Small fabricators want to automate short MIG seams on frames and tubes, but a large robot fills their cell. They need a compact six-axis arc welding robot, supplied with its torch, that serves two stations from one pedestal. We sell through dealers, whose fitters install and repair it on site with hand tools. A machine that has been off over a holiday must start without being taught again. No axis may drop when power fails.

It works two shifts among spatter and grinding dust, at 0 to 45 °C. The cell's overhead feeder supplies 1.2 mm wire, argon at 0.1 bar and up to 250 A through a 19 mm coaxial cable.

We are a machine builder with our own machining and gear shop. Tooling money is limited to $180,000, and fitters assemble each arm at a bench without special machines.

| Need | Target or limit |
|---|---|
| Volume | 2,000 a year |
| Payload, torch included | 6 kg, centred up to 50 mm ahead of the tool face and 50 mm off its axis |
| Reach, base axis to wrist centre | 951 mm |
| Speed | three main axes at least 180°/s, wrist axes 350°/s |
| Base rotation; wrist bend | at least ±150°; ±120° |
| Repeatability | ±0.1 mm |
| Mass with torch | at most 160 kg |
| Mounting | four M16 on a 250 mm square; pedestal top 350 mm square; the fixed base may overhang it only behind |
| Tool face | ISO 9409-1-40-4-M6 |
| Supply | three-phase 200 V, 1 kW mean |
| Gear and bearing overhaul | not before 10,000 hours |
| Works cost, without control cabinet | $9,000 |

The designer's answer:

**What 6 kg asks of each axis**

The payload weighs 59 N. With the tool face 100 mm from the bend axis, its centre lies at most √(150² + 50²) = 158 mm from that axis, so J5, and J4 when the wrist is bent, must hold 59 × 0.158 = 9.3 N m. J6 holds 59 × 0.05 = 2.9 N m.

For the larger axes I estimate 15 kg for the upper arm, 17 for the elbow with its drives, 8 for the forearm and 3 for the wrist. Stretched level, J2 carries (15 × 0.18 + 17 × 0.42 + 8 × 0.69 + 3 × 0.82 + 6 × 0.96) × 9.81, about 230 N m. J3 carries about 85 N m. J1 lifts nothing, but must swing it all.

**Dividing up 951 mm**

The shoulder stands 150 mm ahead of the base axis and 450 mm up. The upper arm is 360 mm long. The forearm axis lies 100 mm above the elbow, and the wrist is 430 mm out. Reach is 150 + 360 + √(430² + 100²) = 951 mm.

A parallelogram could keep the J3 motor and reducer down at the shoulder. Together they weigh about 8.5 kg, so it would save 8.5 × 9.81 × 0.36 = 30 N m of the 387 that J2 has. It would add bearings and a link, and restrict how far the elbow folds. I put the drive at the elbow.

The upper arm is one-sided. A fork would need a second bearing at both joints, while the cycloidal reducers already contain main bearings. The cost is offset loading, which the reducers must take.

**Six drives from bought motors**

J1 and J2 use one type of 1 kW motor, J3 and J4 one type of 0.5 kW, which keeps dealers' spares few. Each motor has a brake and an absolute encoder. Four D cells keep the turn counters alive.

| Axis | Ratio | Rated / peak, N m | Static need, N m | Speed, °/s |
|---|---|---|---|---|
| J1 | 130 | 410 / 1,200 | none | 200 |
| J2 | 121 | 387 / 1,029 | 230 | 200 |
| J3 | 105 | 134 / 400 | 85 | 260 |
| J4 | 65 | 45 / 75 | 9.3 plus wrist | 400 |
| J5 | 63 | 17 / 34 | 9.3 plus wrist | 400 |
| J6 | 50 | 11 / 33 | 2.9 | 720 |

J6 runs its motor at the full 6,000 rpm: 6,000 × 6 / 50 = 720°/s, twice what the brief asks.

Eight M10 screws join the upper arm to J2. At 40 kN each they hold 8 × 40,000 × 0.12 × 0.054 = 2,070 N m by friction, twice the peak. Hardened washers spread that force on the aluminium.

**A clear way up the base axis**

A motor on the J1 axis would push the harness outside, to wrap round the base. Instead the motor stands beside the axis and drives a hollow reducer through 21 and 84 teeth. The harness rises through a 44 mm tube and twists ±168° over 363 mm.

**The forearm roll: gears we can cut ourselves**

A hollow bought reducer would suit J4, but the works cost favours three spur stages from our own gear shop. Their weakness is backlash. The output gear is therefore split: six springs turn its second half against the pinion's other flanks. Each gives about 65 N at 46.5 mm, so 6 × 65 × 0.0465 = 18 N m, nearly twice the payload's 9.3.

The two earlier stages still lose an estimated 0.018°. The contact tip is 367 mm from the bend axis, so that is 0.12 mm in the worst pose if the torque reverses.

The shaft runs in two angular-contact bearings, 67 mm apart at their middles. Forearm, wrist and payload load the front one with nearly 0.9 kN at rest. Disc springs keep a 1.1 kN preload as the aluminium warms.

**A wrist without nested shafts**

Driving J5 and J6 from behind the elbow would take concentric shafts and more bevel gears, each adding play. I put the J5 motor in the forearm and the J6 motor in the wrist body. The leads of both must then cross J4, where they twist up to 190° over 297 mm. At J5 the J6 lead lies in nearly two turns round the axis, like a clock spring, and permits ±140°. It is a separate harness, so a dealer can replace it alone.

J5 uses a spur pair and a bought hypoid set, whose grease bath is walled off from the motor. J6 uses a bought strain-wave unit with its own output bearing.

**Iron below, aluminium above**

The base is cast iron and the turret ductile iron, where weight costs the drives least. From the shoulder outward the castings are aluminium: A380 for the side cover, A356 for the rest. An iron upper arm would weigh about 2.7 times as much, against the limits on mass and mean power.

The tooling money decides the moulds. Base, turret, upper arm and elbow housing are sand cast, because metal dies of that size would consume it. The gear case cover, forearm, J5 gear cover and wrist body are smaller and go into gravity dies. The thin side cover is pressure die cast. Castings have 1.5° of draft, and generally 2 mm of stock on milled faces. Motor and reducer seats at J2 and J3 are bored from one side in one set-up. Sheet covers are laser-cut, and bent where needed, without tools of their own.

**Ending the travel**

The J1 stop is a bent strip of S355 steel, 6 × 18 mm, on two M8 screws. It crumples and is renewed. J2 meets a polyurethane-capped post cast on the turret, and J3 a pin in a polyurethane sleeve.

**Carrying 250 A to the arc**

The copper neck is 13 mm outside and 8 inside: 82 mm², or 3 A/mm². The diffuser's thread root has 34 mm² of brass, or 7.3 A/mm² over a short length. A phenolic insulator and a laminate disc part the live core from the arm. Cone-point screws seat in drilled spots, so a changed neck returns to its taught position.

The torch cable stays outside, since 19 mm of stiff cable would leave the wrist leads no room to twist in the 26 mm J4 bore. It slides through a bush on the elbow. It can snag, but is quickly changed.

**Building and servicing it**

The base, J1 reducer and turret come first, then J2 and the upper arm. The elbow is built on a bench with J4 and J3 inside, and bolted on whole. Forearm, wrist and J5 drive follow, then J6. The harness, made up on the connector plate, is drawn up through the base. The torch comes last. Reducers receive their dowels on the bench, with the case or carrier itself on the anvil, so no pressing force crosses their bearings. Grease nipples and drains are reached from outside.

**Check against the brief**

- Volume: to be tested in production; the gravity dies and the sand patterns are chosen for 2,000 a year.
- Payload: met at rest on every axis, by the torques above (the wrist adds only about 3 × 9.81 × 0.02 = 0.6 N m to J4 and J5); link masses are estimates, and full acceleration is to be tested.
- Reach: met, 951 mm.
- Speed: met, 200°/s or more on the main axes and 400 or more at the wrist.
- Rotation and bend: met as axis travel, ±168° and ±140°. The base can thus turn the 180° between two opposite stations. Before the wrist bends far back over the forearm, J6 must turn the torch aside, or its tail strikes the forearm.
- Repeatability: to be tested. J4's lost motion is one doubt, J5's hypoid set a greater: each 0.01 mm of play at its 28 mm radius is 0.01 × 367 / 28 = 0.13 mm at the tip if the torque reverses. Before release that play must be specified and the axes' errors summed; beyond ±0.1 mm, the set needs closer shimming, or J4's second stage a split gear too.
- Mass: met, 137 kg by estimate.
- Mounting: met. The foot is 300 mm square; of the fixed base only the connections and the battery box overhang the pedestal, behind.
- Tool face: met. The spigot is turned to 49.98 mm, because the 0.04 mm of play that other pilots have would leave 49.96, against at least 49.961 for h8. It still enters the insulating disc's 50 mm bore.
- Supply: 200 V met; 1 kW mean to be tested.
- Holding and restart: provided for by six brakes and battery-backed encoders; the brakes' holding torque is to be tested.
- Wire, gas and 250 A: passages and sections provided; torch heating to be tested.
- Dust, spatter and temperature: to be tested.
- Overhaul: to be tested. The hypoid pinion's bearings last an estimated 6,000 hours at the full rated 17 N m, short of 10,000. At about 10 N m the cube law gives nearly five times that. J5's mean torque in welding must still be worked out; above 17 × ∛0.6 = 14 N m the pinion needs larger bearings.
- Hand tools and bench: provided for by socket screws on every drive; assembly and on-site repair are to be tried by fitters.
- Tooling and works cost: not costed; moulds and parts must be priced against $180,000 and $9,000 before release. Sand moulds, shared motors, our own J4 gears and untooled sheet covers serve them.

Two trade-offs remain. J3 stops at +70° because the forearm nears the turret. The J1 stop must take 290 J at full speed, or 330 J with a feeder on the elbow. A strip 5 mm thick should absorb an estimated 340 J, which is a thin margin, so it is 6 mm thick, for 340 × 6² / 5² = 490 J. The thicker strip is also wider over its bends and meets the turret's stop dog at 169.7°, so J1 keeps to ±168°. Before release, the strip's screws and the dog must still be calculated for 1.44 times the force of a 5 mm strip, and the first stop crash-tested.

design.py (build123d, millimetres) builds the pieces and their assembly, and ends with product, the parts list, where each made piece names the folder of its shop programs. Part 1 of 5:

FILE: design.py
"""Six-axis arc welding robot, 6 kg payload, short arm (951 mm reach), with its MIG torch.

Each link is drawn in its own frame: x forward, y to the robot's left, z up, with the upper arm upright and the forearm level.
An outline is a list of arcs (u, v, r), anticlockwise and joined by tangents; a negative r is a hollow corner.
"""
import functools
import math
from types import SimpleNamespace as Sizes

from build123d import *


# ---- Axes
SHOULDER_X, SHOULDER_Z, ARM_L, ROLL_Z, FOREARM_L, FLANGE_X = 150, 450, 360, 100, 430, 100
POSE = (-27, 56, 2, 30, 48, -12)
# J3 is counted from the upper arm, between the harness loop behind and the turret in front. The controller counts it from the horizontal, and gives it 315 degrees so.
LIMITS = ((-168, 168), (-90, 160), (-145, 70), (-190, 190), (-140, 140), (-360, 360))
OVERRUN = 1  # from the ends of these ranges to the hard stops of J2 and J3
SPEEDS = (200, 200, 260, 400, 400, 720)

# ---- Shop standards
DRAFT, STOCK, LEAD = 1.5, 2, 0.5
SLIP, TIGHT = 0.04, 0.02  # on a shaft's diameter: off it for a pilot, added for a press fit
CLOSE = 0.02  # off the h6 pilots of motors and reducers, off the tool flange's h8 spigot, and off a clamped spigot
N7, P7, K5 = -0.02, -0.04, 0.01  # on the seats of a pressed outer ring, of one that must stay tight in warm aluminium, and of a pressed inner ring
SLOT_PLAY = 0.5  # each way along the slot of a dowel that only clocks
SHIM = 0.5  # chosen at assembly from 0.3 to 0.7
GASKET_T, GASKET_GAP = 0.5, 0.4
CORD, GLAND, GLAND_W = 2, 1.6, 2.6  # O-rings and their grooves
GAUGE_D, WITNESS_W = 8, 2.2  # at zero, a gauge pin crosses J1, J2 and J3, and two notches are in line across J4, J5 and J6
PITCH = {3: 0.5, 4: 0.7, 5: 0.8, 6: 1, 8: 1.25, 10: 1.5, 12: 1.75, 20: 1}
FINE_PITCH = 1  # M10 x 1, of the DIN 906 plug and the gas diffuser
CLEAR = {3: 3.4, 4: 4.5, 5: 5.5, 6: 6.6, 8: 9, 10: 11, 16: 18}
HEAD = {3: (5.5, 2.5), 4: (7, 3), 5: (8.5, 4), 6: (10, 5), 8: (13, 6), 10: (16, 8), 12: (18, 10)}  # ISO 4762: head, socket


def polar(r, angle, centre=(0, 0)):
    return centre[0] + r * math.cos(math.radians(angle)), centre[1] + r * math.sin(math.radians(angle))


def heading(a, b):
    return math.degrees(math.atan2(b[1] - a[1], b[0] - a[0]))


def ring(d, count, start=0, centre=(0, 0)):
    return [polar(d / 2, start + 360 * k / count, centre) for k in range(count)]


def grid(us, vs):
    return [(u, v) for u in us for v in vs]


def around(centre, du, dv):
    return grid((centre[0] - du, centre[0] + du), (centre[1] - dv, centre[1] + dv))


def stage(module, pinion, wheel, thinning):
    return Sizes(module=module, pinion=pinion, wheel=wheel, thinning=thinning, ratio=wheel / pinion, centres=module * (pinion + wheel) / 2,
                 pinion_d=module * (pinion + 2), wheel_d=module * (wheel + 2))


def apex(a, ra, b, rb):
    """The point ra from a and rb from b, on the left of the way from a to b."""
    d = math.dist(a, b)
    return polar(ra, heading(a, b) + math.degrees(math.acos((ra * ra + d * d - rb * rb) / (2 * ra * d))), a)


# ---- Bought units
# Servo motors, measured from the flange face
MAIN_MOTOR = Sizes(side=130, pilot=110, pilot_h=5, circle=145, m=8, flange=12, stator=76, brake=30, cap=40, shaft=19, shaft_l=42, key=6, end_m=6, o_ring=116, plug=28)
ELBOW_MOTOR = Sizes(side=90, pilot=80, pilot_h=3, circle=100, m=6, flange=9, stator=88, brake=36, cap=36, shaft=14, shaft_l=24, key=5, end_m=4, o_ring=82, plug=22)
BEND_MOTOR = Sizes(side=60, pilot=50, pilot_h=3, circle=70, m=4, flange=6, stator=50, brake=25, cap=20, shaft=8, shaft_l=20, key=2, end_m=4, o_ring=0, plug=0)
TWIST_MOTOR = Sizes(side=40, pilot=30, pilot_h=2, circle=46, m=3, flange=5, stator=52, brake=26, cap=22, shaft=8, shaft_l=22, key=2, end_m=3, o_ring=33, plug=0)
# Reducers, measured from the case's mounting face toward the output
J2_UNIT = Sizes(d=190, flange=24, pilot=160, back=18, nose=33, out=135, face=58, bore=38, m=8, holes=ring(175, 16, 11.25), out_m=10, out_holes=ring(108, 8), pin=polar(54, 22.5), o_ring=84, case_ring=157, ratio=121)
J3_UNIT = Sizes(d=145, flange=20, pilot=120, back=32, nose=27, out=100, face=33, bore=28, m=6, holes=ring(133, 16, 11.25), out_m=10,
                out_holes=[polar(32, side + a) for side in (0, 180) for a in (-38, 0, 38)], pin=polar(32, 90), o_ring=42, case_ring=117, ratio=105)
J1_UNIT = Sizes(d=222, pilot=182, pilot_h=6, out=160, bore=74, sun_bore=52, sun_flange=100, o_ring=104, case_ring=184, ratio=32.5)
J6_UNIT = Sizes(d=76, length=29, pilot=48, pilot_h=3, out=44, face=34, holes=ring(68, 12, 15), out_holes=ring(17, 6), case_ring=52, ratio=50)
CASE_RING_Z = -7  # on the pilots of J2 and J3
HYPOID = Sizes(ring_d=56, pinion_d=13, offset=12, ratio=30)
# Bearings and lip seals: bore, outside, width
B6812, B7812, B7907, B7808, B6900, B7201 = (60, 78, 10), (60, 78, 10), (35, 55, 10), (40, 52, 7), (10, 22, 6), (12, 32, 10)
J1_SEAL, J4_FRONT_SEAL, J4_REAR_SEAL, J5_SEAL, PINION_SEAL, J5_FACE_SEAL = (50, 72, 8), (60, 72, 7), (35, 47, 7), (45, 55, 4), (16, 24, 7), (54, 64, 9)
# Washers and shims: bore, outside, thickness
WASHER_M5, WASHER_M6, BONDED_SEAL, DRAIN_RING_M6, DRAIN_RING_M8 = (5.3, 10, 1), (6.4, 12, 1.6), (10.7, 16, 1.5), (6.2, 10, 1), (8.2, 14, 1)
WASHER_M8, WASHER_M10, SERRATED_M5 = (8.4, 16, 1.6), (10.5, 20, 2), (5.3, 10, 0.6)
J4_SHIM, J5_SHIM, PINION_SHIM = (35.1, 45, SHIM), (40.1, 45, SHIM), (12.1, 18, SHIM)
# Two disc springs in series preload the J4 bearings with 1.1 kN
DISC_SPRING = Sizes(bore=35.2, d=50, t=1.5, free=2.3, fitted=1.9)
# The stop of J3: a hardened pin in a polyurethane sleeve
BUFFER, STOP_PIN_L, LUG_R = (16, 28, 28), 60, 7
# Cushioned P-clips: bore, screw, from the bore's middle to the screw
BOOT_CLIP, BIG_CLIP, ARM_CLIP, SMALL_CLIP = Sizes(d=22, m=5, reach=20), Sizes(d=18, m=5, reach=20), Sizes(d=13, m=5, reach=16), Sizes(d=7, m=4, reach=11)
CLIP_W, CLIP_T = 12, 2
SLEEVE_D, TORCH_CABLE_D, WIRE_LINER_D = 40, 19, 3.2
BUSH_L = 20  # two rubber bushes grip the torch cable in its guard

# ---- Spur stages
HOBBED, HONED, SPRUNG = 0.05, 0.02, 0.08  # off each tooth's thickness; the honing after the quench is no step of the routes
J1_GEARS = stage(2, 21, 84, HOBBED)
J4_FIRST, J4_SECOND, J4_THIRD = stage(1, 17, 55, HONED), stage(1, 17, 63, HONED), stage(1.25, 17, 92, SPRUNG)
J5_GEARS = stage(0.8, 20, 42, HONED)
# The J4 output gear is split. Six springs turn its floating take-up ring against the pinion's other flanks with 18 N m, so that this mesh follows run-out and
# warmth without play and without binding. The two stages before it lose 0.018 degrees.
GEAR_SPRING = Sizes(wire=1.25, d=7, coils=6, free=20, fitted=17, count=6, r=46.5)
TAKE_UP = math.degrees(2 * J4_THIRD.thinning / (J4_THIRD.module * J4_THIRD.wheel / 2))

# ---- Base
FOOT, FOOT_T, DRUM_R, DRUM_WALL, BASE_H = 300, 16, 141, 10, 218
ANCHORS = around((0, 0), 125, 125)  # the four M16 bolts belong to the cell's frame, and are left out with it
NOTCH_Y, NOTCH = 115, (5, 133, 100, 168)
LIFT_HOLES, LIFT_WALL = grid((22, 55), (150,)), 22  # M12 in each side, for swivel eyes or fork brackets
LABEL_Y, LABEL = 133, (8, 50, 38, 128)
BOX_W, BOX_H, WINDOW = 192, 200, (-76, 36, 76, 180)  # connector box at the back
PLATE, PLATE_T = (-89, 22, 89, 194), 4
PLATE_SCREWS = grid((-83, 83), (30, 108, 186))
POWER_AT, SIGNAL_AT, BATTERY_AT, BATTERY_LEAD, BOARD_AT, EARTH_AT = (0, 60), (48, 158), (-30, 133), (0, 163), (-41, 134), (64, 98)
POWER_SCREWS, POWER_CUT = around(POWER_AT, 51.5, 16), (82, 35)  # heavy-duty housing, size 16 B
SIGNAL_SCREWS, SIGNAL_CUT = around(SIGNAL_AT, 10, 10), 18  # M23 square flange
BATTERY, BATTERY_EAR, BATTERY_H, CELL_D, CELL_L = 76, 43, 68.5, 34.2, 61.5  # four IEC LR20 cells at their largest
BATTERY_SCREWS = grid((BATTERY_AT[0],), (BATTERY_AT[1] - BATTERY_EAR, BATTERY_AT[1] + BATTERY_EAR))
CELLS = around((0, 0), 18, 18)
BOARD, BOARD_T, BOARD_HOLES, STANDOFF_L = (60, 76), 1.6, (25, 33), 10
STAY_Y, STAY_Z, STAY_CLIP_Z, STAY_W, STAY_T = BIG_CLIP.d / 2 + CLIP_T, 120, 70, 24, 4
STAY_SCREWS = grid((32, 46), (STAY_Z,))
BASE_EARTH, BASE_EARTH_X = (68, 140), -122
CARRIER_Z, CARRIER_BOLTS, CARRIER_PIN = 214, ring(130, 9, 20), polar(65, 0)
J1_PORT, J1_PORT_RING, J1_DRAIN_Z, J1_DRAIN_Y, J1_GAUGE = (10.5, -43), 8, 204, -135.6, polar(122, 160)
TUBE_D, TUBE_BORE, TUBE_FLANGE, TUBE_Z, TUBE_TOP, TUBE_SCREWS = 50, 44, 74, 204, 340, ring(63, 4, 45)
TUBE_COLLAR, TUBE_RING, TUBE_RING_Z = 54, 51, 18
STOP_X, STOP_W, STOP_T, STOP_LEG, STOP_FOOT, STOP_SLOPE, STOP_SCREWS = 113, 18, 6, 40, 20, 75, [(121, -37), (121, 37)]
STOP_HALF = 3 * STOP_T * math.sin(math.radians(STOP_SLOPE)) + STOP_LEG * math.cos(math.radians(STOP_SLOPE))

# ---- Turret
TABLE_R, TABLE_Z, TABLE_TOP = 138, 282, 322
TABLE_BOLTS, TABLE_BOLT_Z, TABLE_PIN = ring(202, 9, 10)[1:], 312, polar(101, 10)
DOG_AT, DOG_SPACER = (-124, 0), (12.5, 18, 10)  # meets the stop nearly two degrees past the range of J1
SHOULDER = (SHOULDER_X, SHOULDER_Z)
BOSS_R, BOSS_Y, BOSS_RECESS, J2_CASE_Y, J2_MOTOR_Y = 112, 42, 196, 22, -19
J1_MOTOR_AT, J1_MOTOR_Z = (0, -J1_GEARS.centres), 341
J1_WHEEL_Z, J1_WHEEL_W, J1_BEARING_Z, J1_WHEEL_SCREWS, J1_WHEEL_PILOT = 298, 12, 316, ring(88, 6), 64
J1_SEAL_Z = J1_BEARING_Z + B6812[2] + 2
J2_CASE_BOLTS = [(SHOULDER_X + x, SHOULDER_Z + z) for x, z in J2_UNIT.holes]
J1_GREASE, J2_GREASE = (-28, 68), polar(74, 90, SHOULDER)
J2_GAUGE = Sizes(r=112, angle=114)  # about the shoulder
# The J2 stop is a cast post in a polyurethane cap, 24 thick on either side. An overrun of 75 J squeezes it by 6 mm with 25 kN: 150 MPa in the post, 15 in the arm's lug.
# Post, cap and lug are sectors about the shoulder: radii, half the angle, and the y that each reaches
J2_STOP_ANGLE, STOP_POST, STOP_CAP = 235, Sizes(radii=(101, 128), half=6.5, y=72), Sizes(radii=(98, 131), half=18.5, y=72)
STOP_LUG = Sizes(radii=(STOP_CAP.radii[0] - STOCK, 125), half=180 - (LIMITS[1][1] - LIMITS[1][0]) / 2 - OVERRUN - STOP_CAP.half, y=47)
GUARD, GUARD_FRONT, GUARD_T, GUARD_SCREWS = (-75, 349, 15.5, 475), 38, 2.5, [(-48, 362), (-18, 362)]
TOP_CLIP_Z, SIDE_CLIP = 425, (24, 358)
BOOT_Z, BOOT_SEAT, BOOT_WALL = J1_MOTOR_Z + 7, TUBE_D + 4, 2.2

# ---- Upper arm
ARM_IN, ARM_OUT, HUB_IN, ARM_EDGE = 76, 124, 57, 17
HUB2_R, WAIST, HUB3_R = 82, 60, 63
RECESS2, RECESS3, RECESS_Y = 130, 92, 112
J2_SUNK_BOLTS, J2_ARM_BOLTS, SUNK = J2_UNIT.out_holes[::2], J2_UNIT.out_holes[1::2], 12
J2_SEAT_Y, J2_PILOT_L, J3_RELIEF_R, J3_RELIEF_Y = J2_CASE_Y + J2_UNIT.face, 8, 76, ARM_IN + STOCK
CHANNEL, CHANNEL_FLOOR, CHANNEL_Y = (-28, 92, 28, 306), (-26, 150, 26, 268), 94
J3_ARM_BOLTS = [(x, ARM_L + z) for x, z in J3_UNIT.out_holes]
J2_PIN, J3_PIN = (J2_UNIT.pin[0], -J2_UNIT.pin[1]), (J3_UNIT.pin[0], ARM_L - J3_UNIT.pin[1])
ARM_CLIPS = [(0, 184, 0), (-4, 234, 26)]  # place and turn
ARM_EARTH = (17, 222)
J3_STOP, J3_GAUGE = Sizes(r=97, angle=-80), Sizes(r=92, angle=-102)  # about the elbow
J3_STOP_AT = polar(J3_STOP.r, J3_STOP.angle, (0, ARM_L))
LID_W, LID_FLAT, LID_FLARES, LID_ANGLE, LID_T, LID_SCREWS = 94, (180, 238), (34, 26), 32, 2.5, grid((-36, 36), (196, 222))

# ---- Elbow housing
ELBOW_R, J3_CASE_Y, J3_MOTOR_Y = 80, 48, -4
ROLL = (0, ROLL_Z)
CASE = [(0, 18, 40), (38, 20, 8), (72, 67, 8), (72, 143, 8), (18, 187, 8), (0, 188, 40), (-46, 186, 8), (-120, 138, 8), (-141, 98, 8), (-141, 58, 8), (-85, 21, 8)]
CASE_WALL, CASE_BACK, CASE_FLOOR, CASE_FRONT, COVER_FRONT, NOSE_FRONT, NOSE_R = 11, 94, 107, 150, 160, 171, 50
CASE_SCREWS = [(35, 27), (66, 70), (66, 140), (15, 181), (-43, 180), (-80, 157), (-115, 134), (-135, 62), (-82, 27), (-20, 25)]
CASE_PINS = [(-14, 181.5), (-50, 25.5)]
J4_GREASE, J4_DRAINS, J3_GREASE = (-54, 149), [(0, 42), (47, 134), (-9, 158)], (0, -53)  # an outlet each for floor, wall and ceiling mounting
J4_MOTOR_AT, J4_MOTOR_X = (-82, 114), 92
SHAFT_B = polar(J4_THIRD.centres, 208, ROLL)
SHAFT_A = apex(SHAFT_B, J4_SECOND.centres, J4_MOTOR_AT, J4_FIRST.centres)
THIRD_X, SECOND_X, FIRST_X, CASE_DEPTH = (2, 16), (18, 28), (31, 39), CASE_FRONT - CASE_FLOOR  # the wheels' faces above the case's floor
SEAT_A, SEAT_B, KEY_L = 12, 14, 10
J4_REAR_X, J4_FRONT_X, J4_END, J4_BORE, J4_GEAR_SEAT, J4_GEAR_SCREWS = 84, 151, 176, 26, 38, ring(54, 6)
SPLIT_X, TAKE_UP_SEAT, COLLAR_D, COLLAR_X, END_FLOAT = sum(THIRD_X) / 2, 70, 76, (14, 17), 0.2  # a collar of the shaft keeps the take-up ring on
NECK = (40, 46, 112, 177)
NECK_RIB = (40, 107), (104, 141)
GUIDE_AT, GUIDE_EYE, GUIDE_T = (-28, 212), 32, 4  # the ring that holds the torch cable to the elbow
GUIDE_BORE, GUIDE_SEAT, GUIDE_SCREWS, CIRCLIP = TORCH_CABLE_D + 1, 24, grid((-36, -20), (175,)), (22.9, 29, 1.2)  # DIN 471
FEEDER_HOLES, FEEDER_Z = grid((112, 138), (-32, 4)), 186
HOOD_T, HOOD_SCREWS = 2.5, [(17, 85), (17, 98), (8, 126)]
ELBOW_CLIP, ELBOW_CLIP_Z, ROLL_CLIP_X, ROLL_CLIP_Z = (-38, 12), 86, 12, ROLL_Z - SMALL_CLIP.d / 2 - CLIP_T
CABLE_WAY, CABLE_SEAL = 30, Sizes(d=35, t=8, x=42)  # the cored way to the J4 shaft, and the foam that shuts it

# ---- Forearm
PINION_AT = (-68, -HYPOID.offset)  # the gear cover parts from the forearm on this axis
ROOT_X, ROOT_IN, FORE_H, FORE_LEFT, FORE_RIGHT = 173, 188, 45.5, 41, PINION_AT[0]
ROOT_SCREWS, ROOT_PIN = ring(44, 4, 45), polar(22, 90)
FORK_X, CHEEK_Y, CHEEK_FLOOR, CHEEK_END, J5_BOSS_Y = 340, -40, -52, 468, -31
WRIST = (FOREARM_L, 0)
WEB = (-9, -1)
SIDE_SCREWS, SIDE_H, SIDE_Y, SIDE_WALL, LINER_T = grid((182, 315), (-35, 35)), 43, 57, 2.5, 4
SIDE_BACK, SIDE_ROUND = ROOT_X + 2, FOREARM_L - 2
LINER_Y, LINER_TIP, FOAM_T, FOAM_GAP, HOOK_W, HOOK_T, HOOK_GRIP = FORE_LEFT + GASKET_GAP, 467, 1.5, 1, 18, 2, 2.5
GEAR_COVER_SCREWS, GEAR_COVER_PINS = grid((182, 229, 276, 400, 444), (-39, 39)), grid((422,), (-39, 39))
GEAR_COVER_Y, GEAR_COVER_SEAT, BULKHEAD = -94.5, -74, (394, 400)
BULKHEAD_BORE, BULKHEAD_RING, BLOCK_END = 30, 26.5, 392  # the pinion seal's carrier, in the bulkhead
J5_MOTOR_AT, J5_MOTOR_X, J5_MOTOR_RING = (PINION_AT[0] + math.sqrt(J5_GEARS.centres ** 2 - HYPOID.offset ** 2), 0), 294, 33
J5_GEAR_X, SPUR_CASE_X, BLOCK_X = (307, 315), (305, 325), (322, 388)  # the wheel, its case, and over the pinion's two bearings
BLOCK_FLOOR, BLOCK_TOP, BLOCK_H = -49, -89.5, 33.5
BRACKET_SCREWS, BRACKET_PINS = grid((BLOCK_TOP + 5, -36), (5 - BLOCK_H, BLOCK_H - 5)), grid((-46,), (-29, 29))
BLOCK_SCREWS, BLOCK_PINS = (grid(xs, (PINION_AT[1] - 15.5, PINION_AT[1] + 15.5)) for xs in ((340, 372), (356,)))
HUB_SCREWS, HUB_PILOT, HUB_Y, HUB_SHOULDER = ring(26, 6), 14, -30, -36
HUB_L = HUB_Y - CHEEK_FLOOR + SHIM
FORE_CLIP_X, LINER_WINDOW_X, LINER_TIE = 298, 300, (316, 16)
HYPOID_GREASE, HYPOID_GREASE_Y, HYPOID_DRAIN, HYPOID_DRAIN_Y = (410, PINION_AT[1]), -87, (446, -PINION_AT[1]), -78

# ---- Wrist and flange
WRIST_W, WRIST_H, WRIST_BACK, WRIST_FRONT, J6_X = 38, 42, -72, 41, 53
WRIST_SCREWS = around((0, 0), 31, 35)
WRIST_PINS, FACE_SEAL_Y, GROMMET_D = [(-30, -26), (-30, 26)], 33.5, 52
DRUM_D, DRUM_FLANGE, DRUM_TOP, DRUM_SCREWS = 32, (44.5, 46.5), 52.5, grid((0,), (-5, 5))
COIL_R, COIL_Y, LEAD_SLOT, LEAD_TIE = DRUM_D / 2 + 2.6, 49.5, (100, 136), 180  # the J6 lead rises through a slot between two angles, and is tied at the third
FLANGE_D, FLANGE_T, RECESS_DEPTH = 62, 14.5, 10  # the recess is 6 deep over its screws
TOOL_SPIGOT, TOOL_RECESS, TOOL_SCREWS, TOOL_PIN = 50, 25, ring(40, 4, 45), polar(20, 90)  # ISO 9409-1-40-4-M6

# ---- Torch, from the flange face
DISC_T, CONE_D, CONE_RIM, CONE_TIP, CONE_END, CONE_SPIGOT, CONE_SCREWS = 13, 64, 21, 18, 78, 16, ring(47, 4, 72)
DISC_FLOOR, CONE_PIN = 3.2, polar(24, 0)  # leaves 2.2 of air between the flange's screws and the mount
BAR_X, BAR_END, BAR_T = (CONE_END, 107), -28, 24
SLIT_W, SLIT_END, JAW_SCREW = 1.6, 20, (sum(BAR_X) / 2, -17)
FIT_BOLT = Sizes(d=6, length=25, m=5, thread=9.5)  # ISO 7379
TORCH_AT, TORCH_TILT = (105, 97), 20
CLAMP_L, CLAMP_R, TORCH_D, LAP_SCREWS, PINCH_SCREWS = 34, 25, 38, [(-5, -37), (7, -45)], [(-9, 31), (9, 31)]
LAP_PINS = [(-6, -47), (9, -35.5)]
CORE_D, CORE_BACK, CORE_FRONT, LINER_D, GUARD_D, GUARD_L = 22, -72, -4, 30, 26, 110
# The housing slides back off the insulator's tail, and lays bare the cable's hexagon and the core's flats
HOUSING_FRONT, TAIL_D, TAIL_Z, CORE_FLATS, CORE_SHOULDER = -46, 28, (-62, -42), 17, -54
CABLE_END_L, SET_SCREWS = 28, {"Sleeve set screw": Sizes(m=4, length=6, tip=16.5, z=-51), "Collar set screw": Sizes(m=3, length=4, tip=18, z=-110)}
# Cone points seat in drilled spots, so that neck and torch go back as they were taught: the radius of the spotted piece, and the place along it
KEY_SCREW, KEY_SPOT, NECK_KEY, TORCH_KEY, LINER_KEY = Sizes(m=5, length=6, tip=1), 3, Sizes(r=6.5, z=-24), Sizes(r=19, z=0), Sizes(r=15, z=-35)
NECK_D, NECK_BORE, NECK_START, NECK_STRAIGHT, NECK_R, NECK_BEND, NECK_END, NECK_THREAD = 13, 8, -36, 140, 60, 36, 22, 14
JACKET_D, JACKET_BORE, SLEEVING_D, JACKET_START, NECK_RING = 16, 14.4, NECK_D + 1, CORE_FRONT + 3 - NECK_START, 9
NOZZLE_D, NOZZLE_L, NOZZLE_GRIP, NOZZLE_M, NOZZLE_LIP = 22, 58, 18, 20, 2


# ---- Faces, outlines and features
class Side:
    """A plane square to an axis, seen from outside. Places on it are the two other coordinates, in the order x, y, z."""

    def __init__(self, way, level=0):
        self.way, self.level = way, level
        self.axis, self.sign = "XYZ".index(way[1]), 1 if way[0] == "+" else -1
        self.out = Vector(*(self.sign * (k == self.axis) for k in range(3)))

    def point(self, u=0, v=0, h=0):
        place = [u, v]
        place.insert(self.axis, self.level + self.sign * h)
        return Vector(*place)

    def at(self, u=0, v=0, h=0, turn=0):
        return Plane(self.point(u, v, h), self.point(1) - self.point(), self.out).location * Rot(0, 0, turn)

    def up(self, h):
        return Side(self.way, self.level + self.sign * h)


TOP, UNDER, MIDDLE = Side("+Z"), Side("-Z"), [(0, 0)]
FEATURES = []  # what is cut on the pieces, in order, for their programs


def feature(kind, **sizes):
    FEATURES.append(Sizes(kind=kind, **sizes))


def rounded(corners):
    """The outline of a polygon (u, v, corner radius)."""
    arcs = []
    for a, b, c in zip(corners[-1:] + corners, corners, corners[1:] + corners[:1]):
        turn = (heading(b, c) - heading(a, b) + 180) % 360 - 180
        r = math.copysign(b[2], turn)
        arcs.append((*polar(r / math.cos(math.radians(turn / 2)), heading(a, b) + turn / 2 + 90, b), r))
    return arcs


def inset(corners, by, r):
    return [(u, v, r) for u, v, _ in rounded([(u, v, by) for u, v, _ in corners])]


def oblong(u0, v0, u1, v1, r):
    return [(u0 + r, v0 + r, r), (u1 - r, v0 + r, r), (u1 - r, v1 - r, r), (u0 + r, v1 - r, r)]


def centred(centre, w, h, r):
    return oblong(centre[0] - w / 2, centre[1] - h / 2, centre[0] + w / 2, centre[1] + h / 2, r)


def segment(size, middle, r, centre=(0, 0)):
    """The outline of a sector of a ring, in chords, with corners of radius r."""
    chords = math.ceil(size.half / 10)
    angles = [middle + size.half * (2 * k / chords - 1) for k in range(chords + 1)]
    return rounded([(*polar(size.radii[1], a, centre), r) for a in angles] + [(*polar(size.radii[0], a, centre), r) for a in reversed(angles)])


def spans(outline):
    """Start, middle, end and radius of each arc of an outline."""
    def normal(a, b):
        return heading(a, b) - math.degrees(math.acos((a[2] - b[2]) / math.dist(a[:2], b[:2])))
    found = []
    for a, b, c in zip(outline[-1:] + outline, outline, outline[1:] + outline[:1]):
        start = normal(a, b)
        sweep = (normal(b, c) - start) % math.copysign(360, b[2])
        found.append((*(polar(b[2], start + sweep * k, b) for k in (0, 0.5, 1)), b[2]))
    return found


def sketch(side, outline):
    if len(outline) == 1:
        return Face(Wire.make_circle(outline[0][2], Plane(side.at(*outline[0][:2]))))
    edges, arcs = [], spans(outline)
    for (start, middle, end, r), following in zip(arcs, arcs[1:] + arcs[:1]):
        if r:
            edges.append(Edge.make_three_point_arc(side.point(*start), side.point(*middle), side.point(*end)))
        edges.append(Edge.make_line(side.point(*end), side.point(*following[0])))
    return Face(Wire(edges))


def pad(side, outline, height, mode=Mode.ADD):
    extrude(sketch(side, outline), height, dir=side.out, mode=mode)


def drafted(side, outline, height, edge=0):
    """A body that stands on a side with the moulds' draft, its far edge rounded."""
    if side.way in ("-X", "+Y", "-Z"):
        outline = [(u, -v, r) for u, v, r in reversed(outline)]
    with BuildPart(mode=Mode.PRIVATE) as body:
        extrude(sketch(TOP, outline), height, taper=DRAFT)
        if edge:
            fillet(body.faces().sort_by(Axis.Z)[-1].edges(), edge)
    return side.at() * body.part


def revolved(section):
    """A body of revolution about z, from its half section (diameter, z)."""
    points = [p for p, q in zip(section, section[1:] + section[:1]) if math.dist(p, q) > 1e-6]
    return Solid.revolve(Face(Wire.make_polygon([(d / 2, 0, z) for d, z in points])), 360, Axis.Z)


def sink(side, spots, section):
    with Locations(*(side.at(*spot) for spot in spots)):
        add(revolved([(0, 0), *section]), mode=Mode.SUBTRACT)


def drill_point(d):
    return d / 2 * math.tan(math.radians(20))


def faced(side):
    """Mills away all that stands beyond the side."""
    feature("face", side=side)
    pad(side, oblong(-600, -600, 600, 600, 0), 50, Mode.SUBTRACT)


def pocket(side, outline, height):
    """A milled pocket whose floor is the side."""
    feature("pocket", side=side, outline=outline, height=height)
    pad(side, outline, height, Mode.SUBTRACT)


def counterbore(side, spots, d, depth, fit=False, lead=0):
    feature("bore", side=side, spots=spots, d=d, depth=depth, fit=fit, lead=lead)
    sink(side, spots, [(d + 2 * lead, 0), (d, -lead), (d, -depth), (0, -depth)])


def seat(side, spots, d, depth, lead=LEAD):
    """An H7 bore with its lead-in."""
    counterbore(side, spots, round(d, 2), depth, True, lead)


def half_seat(side, x0, x1, z, d):
    """Half of a split bore along x, whose axis lies in the side, with the ball mill's run-out at both ends."""
    ball = 16
    feature("trough", side=side, ends=[(x0, z), (x1, z)], d=d, ball=ball)
    bore = Solid.make_cylinder(d / 2, x1 - x0 + ball, Plane(side.point(x0 - ball / 2, z), side.out, (1, 0, 0)))
    add(bore.fillet(ball / 2, bore.edges().filter_by(GeomType.CIRCLE)), mode=Mode.SUBTRACT)


def witness(side, a, b, depth):
    """A zero notch from a to b."""
    pocket(side.up(-depth), [(*a, WITNESS_W / 2), (*b, WITNESS_W / 2)], depth)


def drilled(side, spots, d, depth):
    feature("drill", side=side, spots=spots, d=d, depth=depth)
    sink(side, spots, [(d, 0), (d, -depth), (0, -depth - drill_point(d))])


def reamed(side, spots, d, depth):
    feature("ream", side=side, spots=spots, d=d - 0.2, depth=depth + 1, size=d, length=depth)
    sink(side, spots, [(d, 0), (d, -depth), (d - 0.2, -depth), (d - 0.2, -depth - 1), (0, -depth - 1 - drill_point(d - 0.2))])


def slotted(side, spot, toward, w, depth):
    """A dowel's slot, H8 wide, in line with the pilot or dowel that centres the piece."""
    outline = [(*polar(end, heading(spot, toward), spot), w / 2) for end in (-SLOT_PLAY, SLOT_PLAY)]
    feature("slot", side=side, spot=spot, outline=outline, w=w, depth=depth)
    pad(side.up(-depth), outline, depth, Mode.SUBTRACT)


def hole_and_slot(side, hole, slot, d=4, depth=6.5):
    """For a piece that slips onto two dowels: the first centres it, the second clocks it."""
    slotted(side, slot, hole, d, depth)
    reamed(side, [hole], d, depth)


def tapped(side, spots, m, length, through=0, pitch=0):
    pitch = pitch or PITCH[m]
    d, depth = round(m - pitch + 0.01, 1), through or length + 2 * pitch
    feature("tap", side=side, spots=spots, d=d, depth=depth, size=m, pitch=pitch, length=length)
    sink(side, spots, [(m, 0), (m, -length), (d, -length), (d, -depth), (0, -depth - drill_point(d))])


def milled(side, outline, depth):
    """A prism, milled all round from that side."""
    feature("prism", side=side, outline=outline, depth=depth)
    pad(side.up(-depth), outline, depth)


def turned(start, outside, inside=(), edge=LEAD):
    """A turned piece along z from start. Steps are (diameter, to z), or (diameter, to z, diameter there) for a cone; square edges are chamfered."""
    def line(steps):
        points, z = [], start
        for d, to, *end in steps:
            points += [p for p in ((d, z), (end[0] if end else d, to)) if p not in points[-1:]]
            z = to
        return points
    outer, inner = line(outside), line(inside or [(0, outside[-1][1])])[::-1]
    loop, broken = [(d / 2, z) for d, z in outer + inner], []
    for a, b, c in zip(loop[-1:] + loop, loop, loop[1:] + loop[:1]):
        size = min(edge, 0.4 * math.dist(a, b), 0.4 * math.dist(b, c))
        square = b[0] and round(heading(b, c) - heading(a, b)) % 360 == 90
        broken.append([(2 * r, z) for r, z in ([polar(size, heading(b, a), b), polar(size, heading(b, c), b)] if square else [b])])
    feature("turn", outer=sum(broken[:len(outer)], []), inner=sum(broken[len(outer):], [])[::-1])
    with BuildSketch(Plane.XZ, mode=Mode.PRIVATE) as half:
        Polygon(*((d / 2, z) for d, z in sum(broken, [])), align=None)
    revolve(half.sketch, Axis.Z)


def groove(d, z0, z1):
    feature("groove", d=d, z0=z0, z1=z1)
    add(revolved([(d, z0), (3 * d, z0), (3 * d, z1), (d, z1)]), mode=Mode.SUBTRACT)


def teeth(gears, count, z0, z1):
    """Hobs involute teeth of 20 degrees; one stands on +x."""
    module = gears.module
    feature("teeth", module=module, count=count, thinning=gears.thinning, z0=z0, z1=z1)
    pitch, pressure = module * count / 2, math.radians(20)
    base, root, tip = pitch * math.cos(pressure), pitch - 1.25 * module, pitch + 1.1 * module

    def half(r):
        roll = math.acos(min(base / r, 1))
        return math.degrees((math.pi * module / 2 - gears.thinning) / (2 * pitch) + math.tan(pressure) - pressure - math.tan(roll) + roll)
    foot, edges = max(base, root), []
    flank = (foot, (foot + tip) / 2, tip)
    for angle in (360 * k / count for k in range(count)):
        for way in (-1, 1):
            edges.append(Edge.make_three_point_arc(*(polar(r, angle + way * half(r)) for r in flank)))
            if foot > root:
                edges.append(Edge.make_line(*(polar(r, angle + way * half(foot)) for r in (root, foot))))
        edges.append(Edge.make_line(polar(tip, angle - half(tip)), polar(tip, angle + half(tip))))
        edges.append(Edge.make_line(polar(root, angle + half(foot)), polar(root, angle + 360 / count - half(foot))))
    gaps = Face(Wire.make_circle(tip + 1), [Wire.combine(edges)[0]])
    extrude(Pos(0, 0, z0) * gaps, z1 - z0, dir=(0, 0, 1), mode=Mode.SUBTRACT)


def key_top(shaft, w):
    return shaft / 2 + 0.4 * w  # DIN 6885


def keyway(shaft, w, z0, z1):
    top = key_top(shaft, w) + 0.2
    feature("keyway", w=w, top=top, z0=z0, z1=z1)
    pad(TOP.up(z0), oblong(0, -w / 2, top, w / 2, 0), z1 - z0, Mode.SUBTRACT)


def allowance(t, angle):
    """The length of a bend in the flat; its inner radius is one thickness."""
    return math.radians(abs(angle)) * 1.38 * t


def blank(flat, t):
    feature("blank", flat=flat, t=t)
    extrude(flat, t, dir=(0, 0, 1))


def fold(part, a, b, angle, t):
    """Folds what lies right of the line from a to b, which is where the bend begins; a positive angle folds up."""
    feature("fold", a=a, b=b, angle=angle, t=t)
    frame = Pos(*a) * Rot(0, 0, heading(a, b) - 90)
    flat, length, hinge = frame.inverse() * part, allowance(t, angle), Axis((0, 0, 2 * t if angle > 0 else -t), (0, -angle, 0))

    def beyond(x):
        return Pos(x, -0.5, -300) * Solid.make_box(600, math.dist(a, b) + 1, 600)
    bend = [Solid.revolve(f, abs(angle), hinge) for f in (flat & beyond(0)).faces().filter_by(Plane.YZ) if abs(f.center().X) < 1e-4]
    flange = (Pos(-length, 0) * (flat & beyond(length))).rotate(hinge, abs(angle))
    add(frame * (flat - beyond(0) + bend + flange), mode=Mode.REPLACE)


def punch(spots, d):
    with Locations(*spots):
        Circle(d / 2, mode=Mode.SUBTRACT)


def die_cut(outer, window, holes, t=GASKET_T):
    """A flat gasket between two polygons (u, v, corner radius); holes are (places, diameter)."""
    feature("die", outer=outer, window=window, holes=holes, t=t)
    with BuildSketch(mode=Mode.PRIVATE) as flat:
        add(sketch(TOP, rounded(outer)))
        add(sketch(TOP, rounded(window)), mode=Mode.SUBTRACT)
        for spots, d in holes:
            punch(spots, d)
    extrude(flat.sketch, t, dir=(0, 0, 1))


def motor_screws(motor, centre=(0, 0)):
    return ring(motor.circle, 4, 45, centre)


def lean(length):
    return length * math.tan(math.radians(DRAFT))


def struck(stop, limits):
    """Where a stop pin lies in the link that strikes it, at each end of the travel."""
    return [polar(stop.r, stop.angle + end + math.copysign(OVERRUN, end)) for end in limits]


# ---- Base
BASE_TOP, BASE_BACK = Side("+Z", BASE_H), Side("-X", -FOOT / 2)
J1_DRAIN_SIDE, J1_DRAIN = Side("-Y", J1_DRAIN_Y), (J1_PORT[0], J1_DRAIN_Z)


@functools.cache
def base_skin():
    parting = TOP.up(-3)
    with BuildPart() as skin:
        add(drafted(parting, centred((0, 0), FOOT, FOOT, 16), FOOT_T + 3, 3))
        add(drafted(parting, [(0, 0, DRUM_R)], BASE_H + 6, 6))
        add(drafted(parting, oblong(-FOOT / 2 - 9, -BOX_W / 2, -60, BOX_W / 2, 8), BOX_H + 3, 2))
        with BuildSketch(Plane.XZ):  # the blend between drum and foot
            Polygon((DRUM_R - 3, FOOT_T), (DRUM_R + 4, FOOT_T), (DRUM_R - 3, FOOT_T + 8), align=None)
            punch([(DRUM_R + 5, FOOT_T + 5.8)], 12)
        revolve(axis=Axis.Z)
    return skin.part


@functools.cache
def base_rooms():
    d = 2 * (DRUM_R - DRUM_WALL)
    with BuildPart() as room:
        add(revolved([(0, -10), (d, -10), (d - 10, 194), (d - 26, 202), (190, 202), (160, 194), (38, 194), (38, 228), (0, 228)]))
        pad(Side("-X", -60), oblong(*WINDOW, 8), 110)
        for way in "+-":
            pad(Side(way + "Y").up(NOTCH_Y - LIFT_WALL), oblong(NOTCH[0] - 10, NOTCH[1] - 10, NOTCH[2] + 10, NOTCH[3] + 10, 10), 50, Mode.SUBTRACT)
        pad(Side("+Y", LABEL_Y - DRUM_WALL), oblong(LABEL[0] - 10, LABEL[1] - 10, LABEL[2] + 20, LABEL[3] + 10, 10), 20, Mode.SUBTRACT)
        pad(Side("-Y", -70), centred((J1_PORT[0], J1_DRAIN_Z + 1), 20, 20, 6), 70, Mode.SUBTRACT)  # rib round the grease gallery
        pad(Side("+X", BASE_EARTH_X), [(*BASE_EARTH, 8), (BASE_EARTH[0] + 20, BASE_EARTH[1], 8)], 16, Mode.SUBTRACT)  # earth lug
        pad(BASE_BACK, oblong(-BOX_W / 2 - 2, -3, BOX_W / 2 + 2, BOX_H + 2, 0), 12)
    with BuildPart() as left:  # pocket for a transport bracket, and the rating plate's flat
        pad(Side("+Y", NOTCH_Y), oblong(*NOTCH, 6), 26)
        pad(Side("+Y", LABEL_Y), oblong(*LABEL, 6), 9)
    with BuildPart() as right:
        pad(Side("-Y", -NOTCH_Y), oblong(*NOTCH, 6), 26)
    return [room.part, left.part, right.part]


def make_base():
    with BuildPart() as base:
        add(base_skin())
        add(base_rooms(), mode=Mode.SUBTRACT)
        drilled(TOP.up(FOOT_T), ANCHORS, CLEAR[16], FOOT_T + 4)
        faced(BASE_TOP)
        seat(BASE_TOP, MIDDLE, J1_UNIT.out, BASE_H - CARRIER_Z)
        seat(TOP.up(CARRIER_Z), MIDDLE, TUBE_FLANGE, CARRIER_Z - TUBE_Z)
        counterbore(TOP.up(TUBE_Z), MIDDLE, TUBE_BORE + 2, 12)
        tapped(TOP.up(CARRIER_Z), CARRIER_BOLTS, 10, 24)
        slotted(TOP.up(CARRIER_Z), CARRIER_PIN, (0, 0), 6, 9)
        reamed(BASE_TOP, [J1_GAUGE], GAUGE_D, 9)
        drilled(TOP.up(CARRIER_Z), [J1_PORT], 6, CARRIER_Z - J1_DRAIN_Z + 4)
        tapped(TOP.up(TUBE_Z), TUBE_SCREWS, 4, 12)
        tapped(BASE_TOP, STOP_SCREWS, 8, 13)
        faced(UNDER)
        tapped(BASE_BACK, PLATE_SCREWS, 5, 11)
        tapped(Side("-X", BASE_EARTH_X), [BASE_EARTH], 5, 11)
        for side in (Side("+Y", NOTCH_Y), Side("-Y", -NOTCH_Y)):
            tapped(side, LIFT_HOLES, 12, LIFT_WALL - 2)
        tapped(J1_DRAIN_SIDE, [J1_DRAIN], 10, 11, J1_PORT[1] - J1_DRAIN_Y, FINE_PITCH)  # the outlet under the reducer, for a DIN 906 taper plug
    return base.part


def make_stop():
    foot_bend, top_bend = allowance(STOP_T, STOP_SLOPE), allowance(STOP_T, 2 * STOP_SLOPE)
    last = foot_bend + 2 * STOP_LEG + top_bend
    with BuildPart() as stop:  # a crumple stop of S355MC, the grade for tight cold bends: it bends to take up a runaway, and is then renewed
        with BuildSketch(mode=Mode.PRIVATE) as flat:
            add(sketch(TOP, rounded([(-STOP_FOOT, -STOP_W, 9), (last + foot_bend + STOP_FOOT, -STOP_W, 9), (last + foot_bend + STOP_FOOT, 0, 2), (-STOP_FOOT, 0, 2)])))
        blank(flat.sketch, STOP_T)
        for x, angle in ((last, STOP_SLOPE), (foot_bend + STOP_LEG, -2 * STOP_SLOPE), (0, STOP_SLOPE)):
            fold(stop.part, (x, -STOP_W), (x, 0), angle, STOP_T)
        drilled(TOP.up(STOP_T), [(STOP_HALF + y, STOP_X - x) for x, y in STOP_SCREWS], CLEAR[8], STOP_T + 1)
    return stop.part


def make_connector_plate():
    with BuildPart() as plate:
        with BuildSketch(mode=Mode.PRIVATE) as flat:
            add(sketch(TOP, oblong(*PLATE, 6)))
            add(sketch(TOP, centred(POWER_AT, *POWER_CUT, 2)), mode=Mode.SUBTRACT)
            punch([SIGNAL_AT], SIGNAL_CUT)
            punch([BATTERY_LEAD], 9)
            punch(PLATE_SCREWS, CLEAR[5])
        blank(flat.sketch, PLATE_T)
        inner = TOP.up(PLATE_T)
        tapped(inner, POWER_SCREWS + BATTERY_SCREWS + STAY_SCREWS, 4, PLATE_T + 2)
        tapped(inner, [EARTH_AT], 5, PLATE_T + 2)
        tapped(inner, SIGNAL_SCREWS, 3, PLATE_T + 2)
        reamed(inner, around(BOARD_AT, *BOARD_HOLES), 4.2, PLATE_T + 1)
    return plate.part


def make_harness_stay():
    bend, half, low, foot = STAY_Y + 2 * STAY_T, STAY_W / 2, STAY_CLIP_Z - STAY_Z, STAY_SCREWS[1][0] + 8
    axis = bend - allowance(STAY_T, 90) - (FOOT / 2 - 2 * STAY_T)
    with BuildPart() as stay:  # holds the harness on the J1 axis, low down, so that a long stretch takes the twist
        with BuildSketch(mode=Mode.PRIVATE) as flat:
            add(sketch(TOP, rounded([(axis - 6, low - half, 3), (axis + 30, low - half, 6), (axis + 70, -half, 6), (foot, -half, 3), (foot, half, 3),
                                     (axis + 58, half, 6), (axis - 6, low + half, 3)])))
            punch([(y, 0) for y, _ in STAY_SCREWS], CLEAR[4])
            punch([(axis + BIG_CLIP.reach, low)], CLEAR[5])
        blank(flat.sketch, STAY_T)
        fold(stay.part, (bend, half), (bend, low - half), 90, STAY_T)
    return stay.part


def make_backup_board():
    with BuildPart() as board:
        with BuildSketch():
            Rectangle(*BOARD)
            punch(around((0, 0), *BOARD_HOLES), 3.2)
        extrude(amount=BOARD_T)
    return board.part


# ---- Turret
LEFT, RIGHT = Side("+Y"), Side("-Y")
TABLE_UNDER, J1_MOTOR_FACE = Side("-Z", TABLE_Z), Side("+Z", J1_MOTOR_Z)
J2_CASE_FACE, J2_MOTOR_FACE = Side("+Y", J2_CASE_Y), Side("-Y", J2_MOTOR_Y)


def stop_post():
    return drafted(LEFT.up(BOSS_Y - 1), segment(STOP_POST, J2_STOP_ANGLE, 3, SHOULDER), STOP_POST.y - BOSS_Y + 1)

@functools.cache
def turret_skin():
    low, far = TABLE_Z - 6, TABLE_R + 2
    boss = [(42, low + 7, 6), (196, low + 10, 8), (*SHOULDER, BOSS_R)]
    motor_pad = oblong(-71, low - 1, 71, J1_MOTOR_Z + 6, 7)
    with BuildPart() as skin:
        add(revolved([(0, low - 1), (2 * TABLE_R, low - 1), (2 * TABLE_R, TABLE_TOP - 6), (2 * TABLE_R - 16, TABLE_TOP + 1), (0, TABLE_TOP + 1)]))
        pad(Side("+X", -far), [(0, low, 0), (far, low + lean(far), 0), (far, TABLE_TOP - lean(far), 0), (0, TABLE_TOP, 0),
                               (-far, TABLE_TOP - lean(far), 0), (-far, low + lean(far), 0)], 2 * far, Mode.INTERSECT)
        with BuildPart() as cheek:
            loft([sketch(LEFT, boss), sketch(LEFT.up(BOSS_Y), [(45, low + 9, 6), (170, low + 12, 8), (*SHOULDER, BOSS_R - 3)])], ruled=True)
            fillet(cheek.faces().sort_by(Axis.Y)[-1].edges(), 4)
        add(drafted(RIGHT, boss, STOCK - J2_MOTOR_Y, 5))
        with BuildPart():
            add(drafted(RIGHT, motor_pad, 173, 2))
            add(revolved([(0, low - 2), (2 * TABLE_R - 18, low - 2), (2 * TABLE_R + 150, J1_MOTOR_Z + 7), (0, J1_MOTOR_Z + 7)]), mode=Mode.INTERSECT)
        add(drafted(LEFT, motor_pad, 49, 5))
        add(drafted(LEFT, oblong(-60, TABLE_TOP, 60, 375, 6), BOSS_Y, 2))
        add(drafted(LEFT, [(*polar(J2_GAUGE.r, J2_GAUGE.angle, SHOULDER), 11)], BOSS_Y - 1, 2))
        add(stop_post())
    return skin.part


@functools.cache
def turret_rooms():
    with BuildPart() as waist:  # gear room and cable way
        add(revolved([(0, 268), (170, 268), (170, 309), (66, 309), (66, 333), (48, 333), (48, 352), (0, 352)]))
        pad(LEFT.up(-20), oblong(-66, BOOT_Z, 34, 382, 3), 50)
    with BuildPart() as shoulder:
        add(LEFT.at(*SHOULDER) * revolved([(0, -27), (104, -27), (104, 5), (154, 5), (154, 25), (190, 25), (190, 48), (0, 48)]))
    return waist.part, shoulder.part


def make_turret():
    wheel_top = J1_WHEEL_Z + J1_WHEEL_W + 2
    with BuildPart() as turret:
        add(turret_skin())
        add(list(turret_rooms()), mode=Mode.SUBTRACT)
        faced(TABLE_UNDER)
        seat(TABLE_UNDER, MIDDLE, J1_UNIT.pilot, J1_UNIT.pilot_h + 1)
        counterbore(TABLE_UNDER.up(-7), MIDDLE, J1_GEARS.wheel_d + 4, wheel_top - TABLE_Z - 7)
        counterbore(Side("-Z", wheel_top), MIDDLE, J1_UNIT.sun_flange, J1_BEARING_Z - wheel_top)
        seat(Side("-Z", J1_BEARING_Z), MIDDLE, B6812[1], B6812[2])
        seat(Side("-Z", J1_BEARING_Z + B6812[2]), MIDDLE, J1_SEAL[1], J1_SEAL[2] + 2)
        counterbore(Side("-Z", J1_SEAL_Z + J1_SEAL[2]), MIDDLE, BOOT_SEAT, 16)
        drilled(TABLE_UNDER, TABLE_BOLTS, CLEAR[10], TABLE_BOLT_Z - TABLE_Z + 1)
        slotted(TABLE_UNDER, TABLE_PIN, (0, 0), 6, 9)
        reamed(TABLE_UNDER, [J1_GAUGE], GAUGE_D, TABLE_TOP - TABLE_Z)
        tapped(TABLE_UNDER, [DOG_AT], 12, 24)
        pocket(J1_MOTOR_FACE, oblong(-84, -186, 84, J1_MOTOR_AT[1] + 67, 10.5), 8)
        seat(J1_MOTOR_FACE, [J1_MOTOR_AT], MAIN_MOTOR.pilot, MAIN_MOTOR.pilot_h + 1)
        counterbore(J1_MOTOR_FACE.up(-6), [J1_MOTOR_AT], J1_GEARS.pinion_d + 4, 47)
        counterbore(TOP.up(TABLE_BOLT_Z + 56), TABLE_BOLTS[:1], 20, 26)  # the first bolt's way past the stop post
        counterbore(TOP.up(TABLE_BOLT_Z + 24), TABLE_BOLTS, 18, 24)
        tapped(J1_MOTOR_FACE, motor_screws(MAIN_MOTOR, J1_MOTOR_AT), 8, 16)
        counterbore(TOP.up(TABLE_TOP), [J1_GREASE], 18, 3)
        tapped(TOP.up(TABLE_TOP - 3), [J1_GREASE], 6, 9)
        counterbore(LEFT.up(BOSS_Y), [SHOULDER], BOSS_RECESS, BOSS_Y - J2_CASE_Y)
        seat(J2_CASE_FACE, [SHOULDER], J2_UNIT.pilot, J2_UNIT.back + 2, 1)
        seat(J2_CASE_FACE.up(-J2_UNIT.back - 2), [SHOULDER], MAIN_MOTOR.pilot, 24, 0)  # in one set-up with the reducer's seat
        reamed(LEFT.up(BOSS_Y), [polar(J2_GAUGE.r, J2_GAUGE.angle, SHOULDER)], GAUGE_D, BOSS_Y - J2_MOTOR_Y + STOCK)
        tapped(J2_CASE_FACE, J2_CASE_BOLTS, 8, 19)
        tapped(LEFT.up(BOSS_Y), GUARD_SCREWS, 6, 14)
        pocket(J2_MOTOR_FACE, centred(SHOULDER, 134, 134, 10.5), 3)
        counterbore(J2_MOTOR_FACE, [SHOULDER], MAIN_MOTOR.pilot, 1, lead=LEAD)
        tapped(J2_MOTOR_FACE, motor_screws(MAIN_MOTOR, SHOULDER), 8, 15)  # blind: the grease room lies behind
        tapped(J2_MOTOR_FACE.up(STOCK), [J2_GREASE], 6, 8, 25)
    return turret.part


def stop_cap_body():
    return drafted(LEFT.up(BOSS_Y), segment(STOP_CAP, J2_STOP_ANGLE, 2, SHOULDER), STOP_CAP.y - BOSS_Y)


def make_stop_cap():
    with BuildPart() as cap:
        add(stop_cap_body())
        add(stop_post(), mode=Mode.SUBTRACT)
    return cap.part


def boot_lines():
    """The boot's outside and inside (diameter, z), from its spigot in the turret to its cuff in the top clip."""
    foot, neck, top, cuff = TUBE_TOP + 1, TOP_CLIP_Z - 14, TOP_CLIP_Z + 8, BOOT_CLIP.d + 0.4
    outside = [(BOOT_SEAT - 1, foot), (BOOT_SEAT + 0.4, foot + 2), (BOOT_SEAT + 0.4, BOOT_Z), (BOOT_SEAT + 4, BOOT_Z), (BOOT_SEAT + 4, BOOT_Z + 3), (TUBE_D, BOOT_Z + 4), (cuff, neck), (cuff, top)]
    return outside, [(TUBE_D - 3, foot)] + [(d - 2 * BOOT_WALL, z) for d, z in outside[-3:]]


def make_j1_boot():
    outside, inside = boot_lines()
    with BuildPart() as boot:  # shuts the cable tube and covers the harness; it turns with the turret, and the wires twist freely in it
        add(revolved(outside + inside[::-1]))
    return boot.part


def make_turret_guard():
    t, (x0, z0, x1, z1) = GUARD_T, GUARD
    back, front, bend = x0 + 2 * t, x1 - 2 * t, allowance(t, 90)
    tab0, tab1 = TOP_CLIP_Z - 12, TOP_CLIP_Z + 12
    with BuildPart() as guard:
        with BuildSketch(mode=Mode.PRIVATE) as flat:
            add(sketch(TOP, rounded([(back - bend - 26, z0, 3), (GUARD_FRONT, z0, 3), (GUARD_FRONT, tab0 - 3, 2), (front - 3, tab0 - 3, 1), (front - 3, tab0, 1),
                                     (front + bend + 44, tab0, 3), (front + bend + 44, tab1, 3), (front - 3, tab1, 1), (front - 3, tab1 + 3, 1),
                                     (GUARD_FRONT, tab1 + 3, 2), (GUARD_FRONT, z1, 3), (back - bend - 26, z1, 3)])))
            punch(GUARD_SCREWS, CLEAR[6])
            punch([(front + bend + BOSS_Y - t - BOOT_CLIP.reach, TOP_CLIP_Z), (back - bend - BOSS_Y + t + SIDE_CLIP[0], SIDE_CLIP[1] + ARM_CLIP.reach)], CLEAR[5])
            punch([(back - bend - BOSS_Y + t + BOOT_CLIP.reach, TOP_CLIP_Z)], 8)  # the driver's way to the top clip
        blank(flat.sketch, t)
        fold(guard.part, (front, tab0), (front, tab1), 90, t)
        fold(guard.part, (back, z1), (back, z0), 90, t)
    return guard.part


# ---- Upper arm
ARM_PARTING = ARM_OUT - ARM_EDGE - 1
ARM_FACE, RECESS_FLOOR, ELBOW_AT = Side("+Y", ARM_OUT), Side("+Y", RECESS_Y), (0, ARM_L)


@functools.cache
def upper_arm_skin():
    outer, inner = Side("+Y", ARM_PARTING), Side("-Y", ARM_PARTING)
    outline = [(0, 0, HUB2_R), (HUB2_R - 400, 20, 400), (WAIST + 400, 235, -400), (*ELBOW_AT, HUB3_R), (-WAIST - 400, 235, -400), (400 - HUB2_R, 20, 400)]
    lug = [(x, z, r + lean(ARM_PARTING - BOSS_Y)) for x, z, r in segment(STOP_LUG, 90, 2)]
    with BuildPart() as skin:
        add(drafted(outer, outline, ARM_OUT - ARM_PARTING, ARM_EDGE))
        add(drafted(inner, outline, ARM_PARTING - ARM_IN, 2))
        add(drafted(inner, [(0, 0, HUB2_R - 2.5)], ARM_PARTING - HUB_IN + STOCK, 3))
        add(drafted(inner, lug, ARM_PARTING - STOP_LUG.y + STOCK, 1))  # strikes the J2 stop
        add(drafted(inner, [(*J3_STOP_AT, 16), (*polar(J3_GAUGE.r, J3_GAUGE.angle, ELBOW_AT), 11)], ARM_PARTING - HUB_IN + STOCK, 2))
        add(rib_pockets(), mode=Mode.SUBTRACT)
        for centre, d in (((0, 0), RECESS2), (ELBOW_AT, RECESS3)):
            sink(ARM_FACE, [centre], [(d - 4, 0), (d - 6, RECESS_Y + STOCK - ARM_OUT), (0, RECESS_Y + STOCK - ARM_OUT)])
    return skin.part


@functools.cache
def harness_channel():
    with BuildPart() as channel:
        loft([sketch(Side("+Y", CHANNEL_Y + STOCK), oblong(*CHANNEL_FLOOR, 6)), sketch(ARM_FACE.up(1), oblong(*CHANNEL, 10))], ruled=True)
    return channel.part


def rib_pockets():
    mouth = Side("+Y", HUB_IN - 4)  # pockets between the ribs on the inner face
    return [drafted(mouth, [(0, 0, 38)], 47, 6), drafted(mouth, [(*ELBOW_AT, 19)], 47, 6),
            *(drafted(mouth, oblong(x - 10, z0, x + 10, z1, 7), depth, 4) for x in (-43, 43) for z0, z1, depth in ((134, 184, 52), (234, 296, 52)))]


def make_upper_arm():
    hub, floor, end = Side("-Y", HUB_IN), Side("-Y", J2_SEAT_Y), Side("-Y", J3_RELIEF_Y)
    pilot = J3_CASE_Y + J3_UNIT.face - J3_RELIEF_Y
    with BuildPart() as arm:
        add(upper_arm_skin())
        add(harness_channel(), mode=Mode.SUBTRACT)
        tapped(ARM_FACE, LID_SCREWS, 8, 16, ARM_OUT - ARM_IN + 1)  # drilled through: they hold the arm on the mill
        faced(Side("-Y", STOP_LUG.y))
        counterbore(Side("-Y", STOP_LUG.y), MIDDLE, 2 * STOP_CAP.radii[0], HUB_IN - STOP_LUG.y)  # clears the J2 reducer's case and bolts
        counterbore(hub, MIDDLE, J2_UNIT.out + 5, J2_SEAT_Y - J2_PILOT_L - HUB_IN)  # leaves the collet nut room over the dowel's slot
        seat(floor.up(J2_PILOT_L), MIDDLE, J2_UNIT.out, J2_PILOT_L)
        counterbore(end.up(4), [ELBOW_AT], 2 * J3_RELIEF_R, 4)  # clears those of J3
        seat(end, [ELBOW_AT], J3_UNIT.out, pilot)
        pocket(hub, [(*J3_STOP_AT, 19), (*polar(J3_GAUGE.r, J3_GAUGE.angle, ELBOW_AT), 14)], STOCK + 1)
        slotted(floor, J2_PIN, (0, 0), 6, 9)
        slotted(end.up(-pilot), J3_PIN, ELBOW_AT, 6, 9)
        seat(hub, [J3_STOP_AT], BUFFER[0] + N7, STOP_PIN_L - BUFFER[2])
        reamed(Side("-Y", STOP_LUG.y), [polar(J2_GAUGE.r, J2_GAUGE.angle)], GAUGE_D, 12)
        reamed(hub, [polar(J3_GAUGE.r, J3_GAUGE.angle, ELBOW_AT)], GAUGE_D, 12)
        counterbore(ARM_FACE, MIDDLE, RECESS2, ARM_OUT - RECESS_Y, lead=1.5)
        counterbore(ARM_FACE, [ELBOW_AT], RECESS3, ARM_OUT - RECESS_Y, lead=1.5)
        pocket(Side("+Y", CHANNEL_Y), oblong(-24, ARM_CLIPS[0][1] - 14, 24, ARM_CLIPS[1][1] + 20, 6.5), 3)
        counterbore(RECESS_FLOOR, J2_SUNK_BOLTS, WASHER_M10[1] + 1, SUNK)
        drilled(RECESS_FLOOR, J2_UNIT.out_holes, CLEAR[10], RECESS_Y - J2_SEAT_Y + 1)
        drilled(RECESS_FLOOR, J3_ARM_BOLTS, CLEAR[10], RECESS_Y - ARM_IN - 3)
        tapped(RECESS_FLOOR, [(0, 0), ELBOW_AT], 8, 15)  # grease outlets
        tapped(Side("+Y", CHANNEL_Y), [polar(ARM_CLIP.reach, turn, (x, z)) for x, z, turn in ARM_CLIPS] + [ARM_EARTH], 5, 11)
    return arm.part


def make_harness_cover():
    half, bend = LID_W / 2, allowance(LID_T, LID_ANGLE)
    low, high = LID_FLAT[0] - bend - LID_FLARES[0], LID_FLAT[1] + bend + LID_FLARES[1]
    with BuildPart() as cover:
        with BuildSketch(mode=Mode.PRIVATE) as flat:
            add(sketch(TOP, oblong(-half, low, half, high, 7)))
            punch(LID_SCREWS, CLEAR[8])
            punch(grid((8 - half, half - 8), (low + 10, high - 10)), 7)  # for the sleeves' lacing
        blank(flat.sketch, LID_T)
        fold(cover.part, (-half, LID_FLAT[0]), (half, LID_FLAT[0]), LID_ANGLE, LID_T)
        fold(cover.part, (half, LID_FLAT[1]), (-half, LID_FLAT[1]), LID_ANGLE, LID_T)
    return cover.part


# ---- Elbow housing
FRONT = Side("+X")
J3_CASE_FACE, J3_MOTOR_FACE = Side("+Y", J3_CASE_Y), Side("-Y", J3_MOTOR_Y)
CASE_FACE, J4_MOTOR_FACE = Side("+X", CASE_FRONT), Side("-X", J4_MOTOR_X)
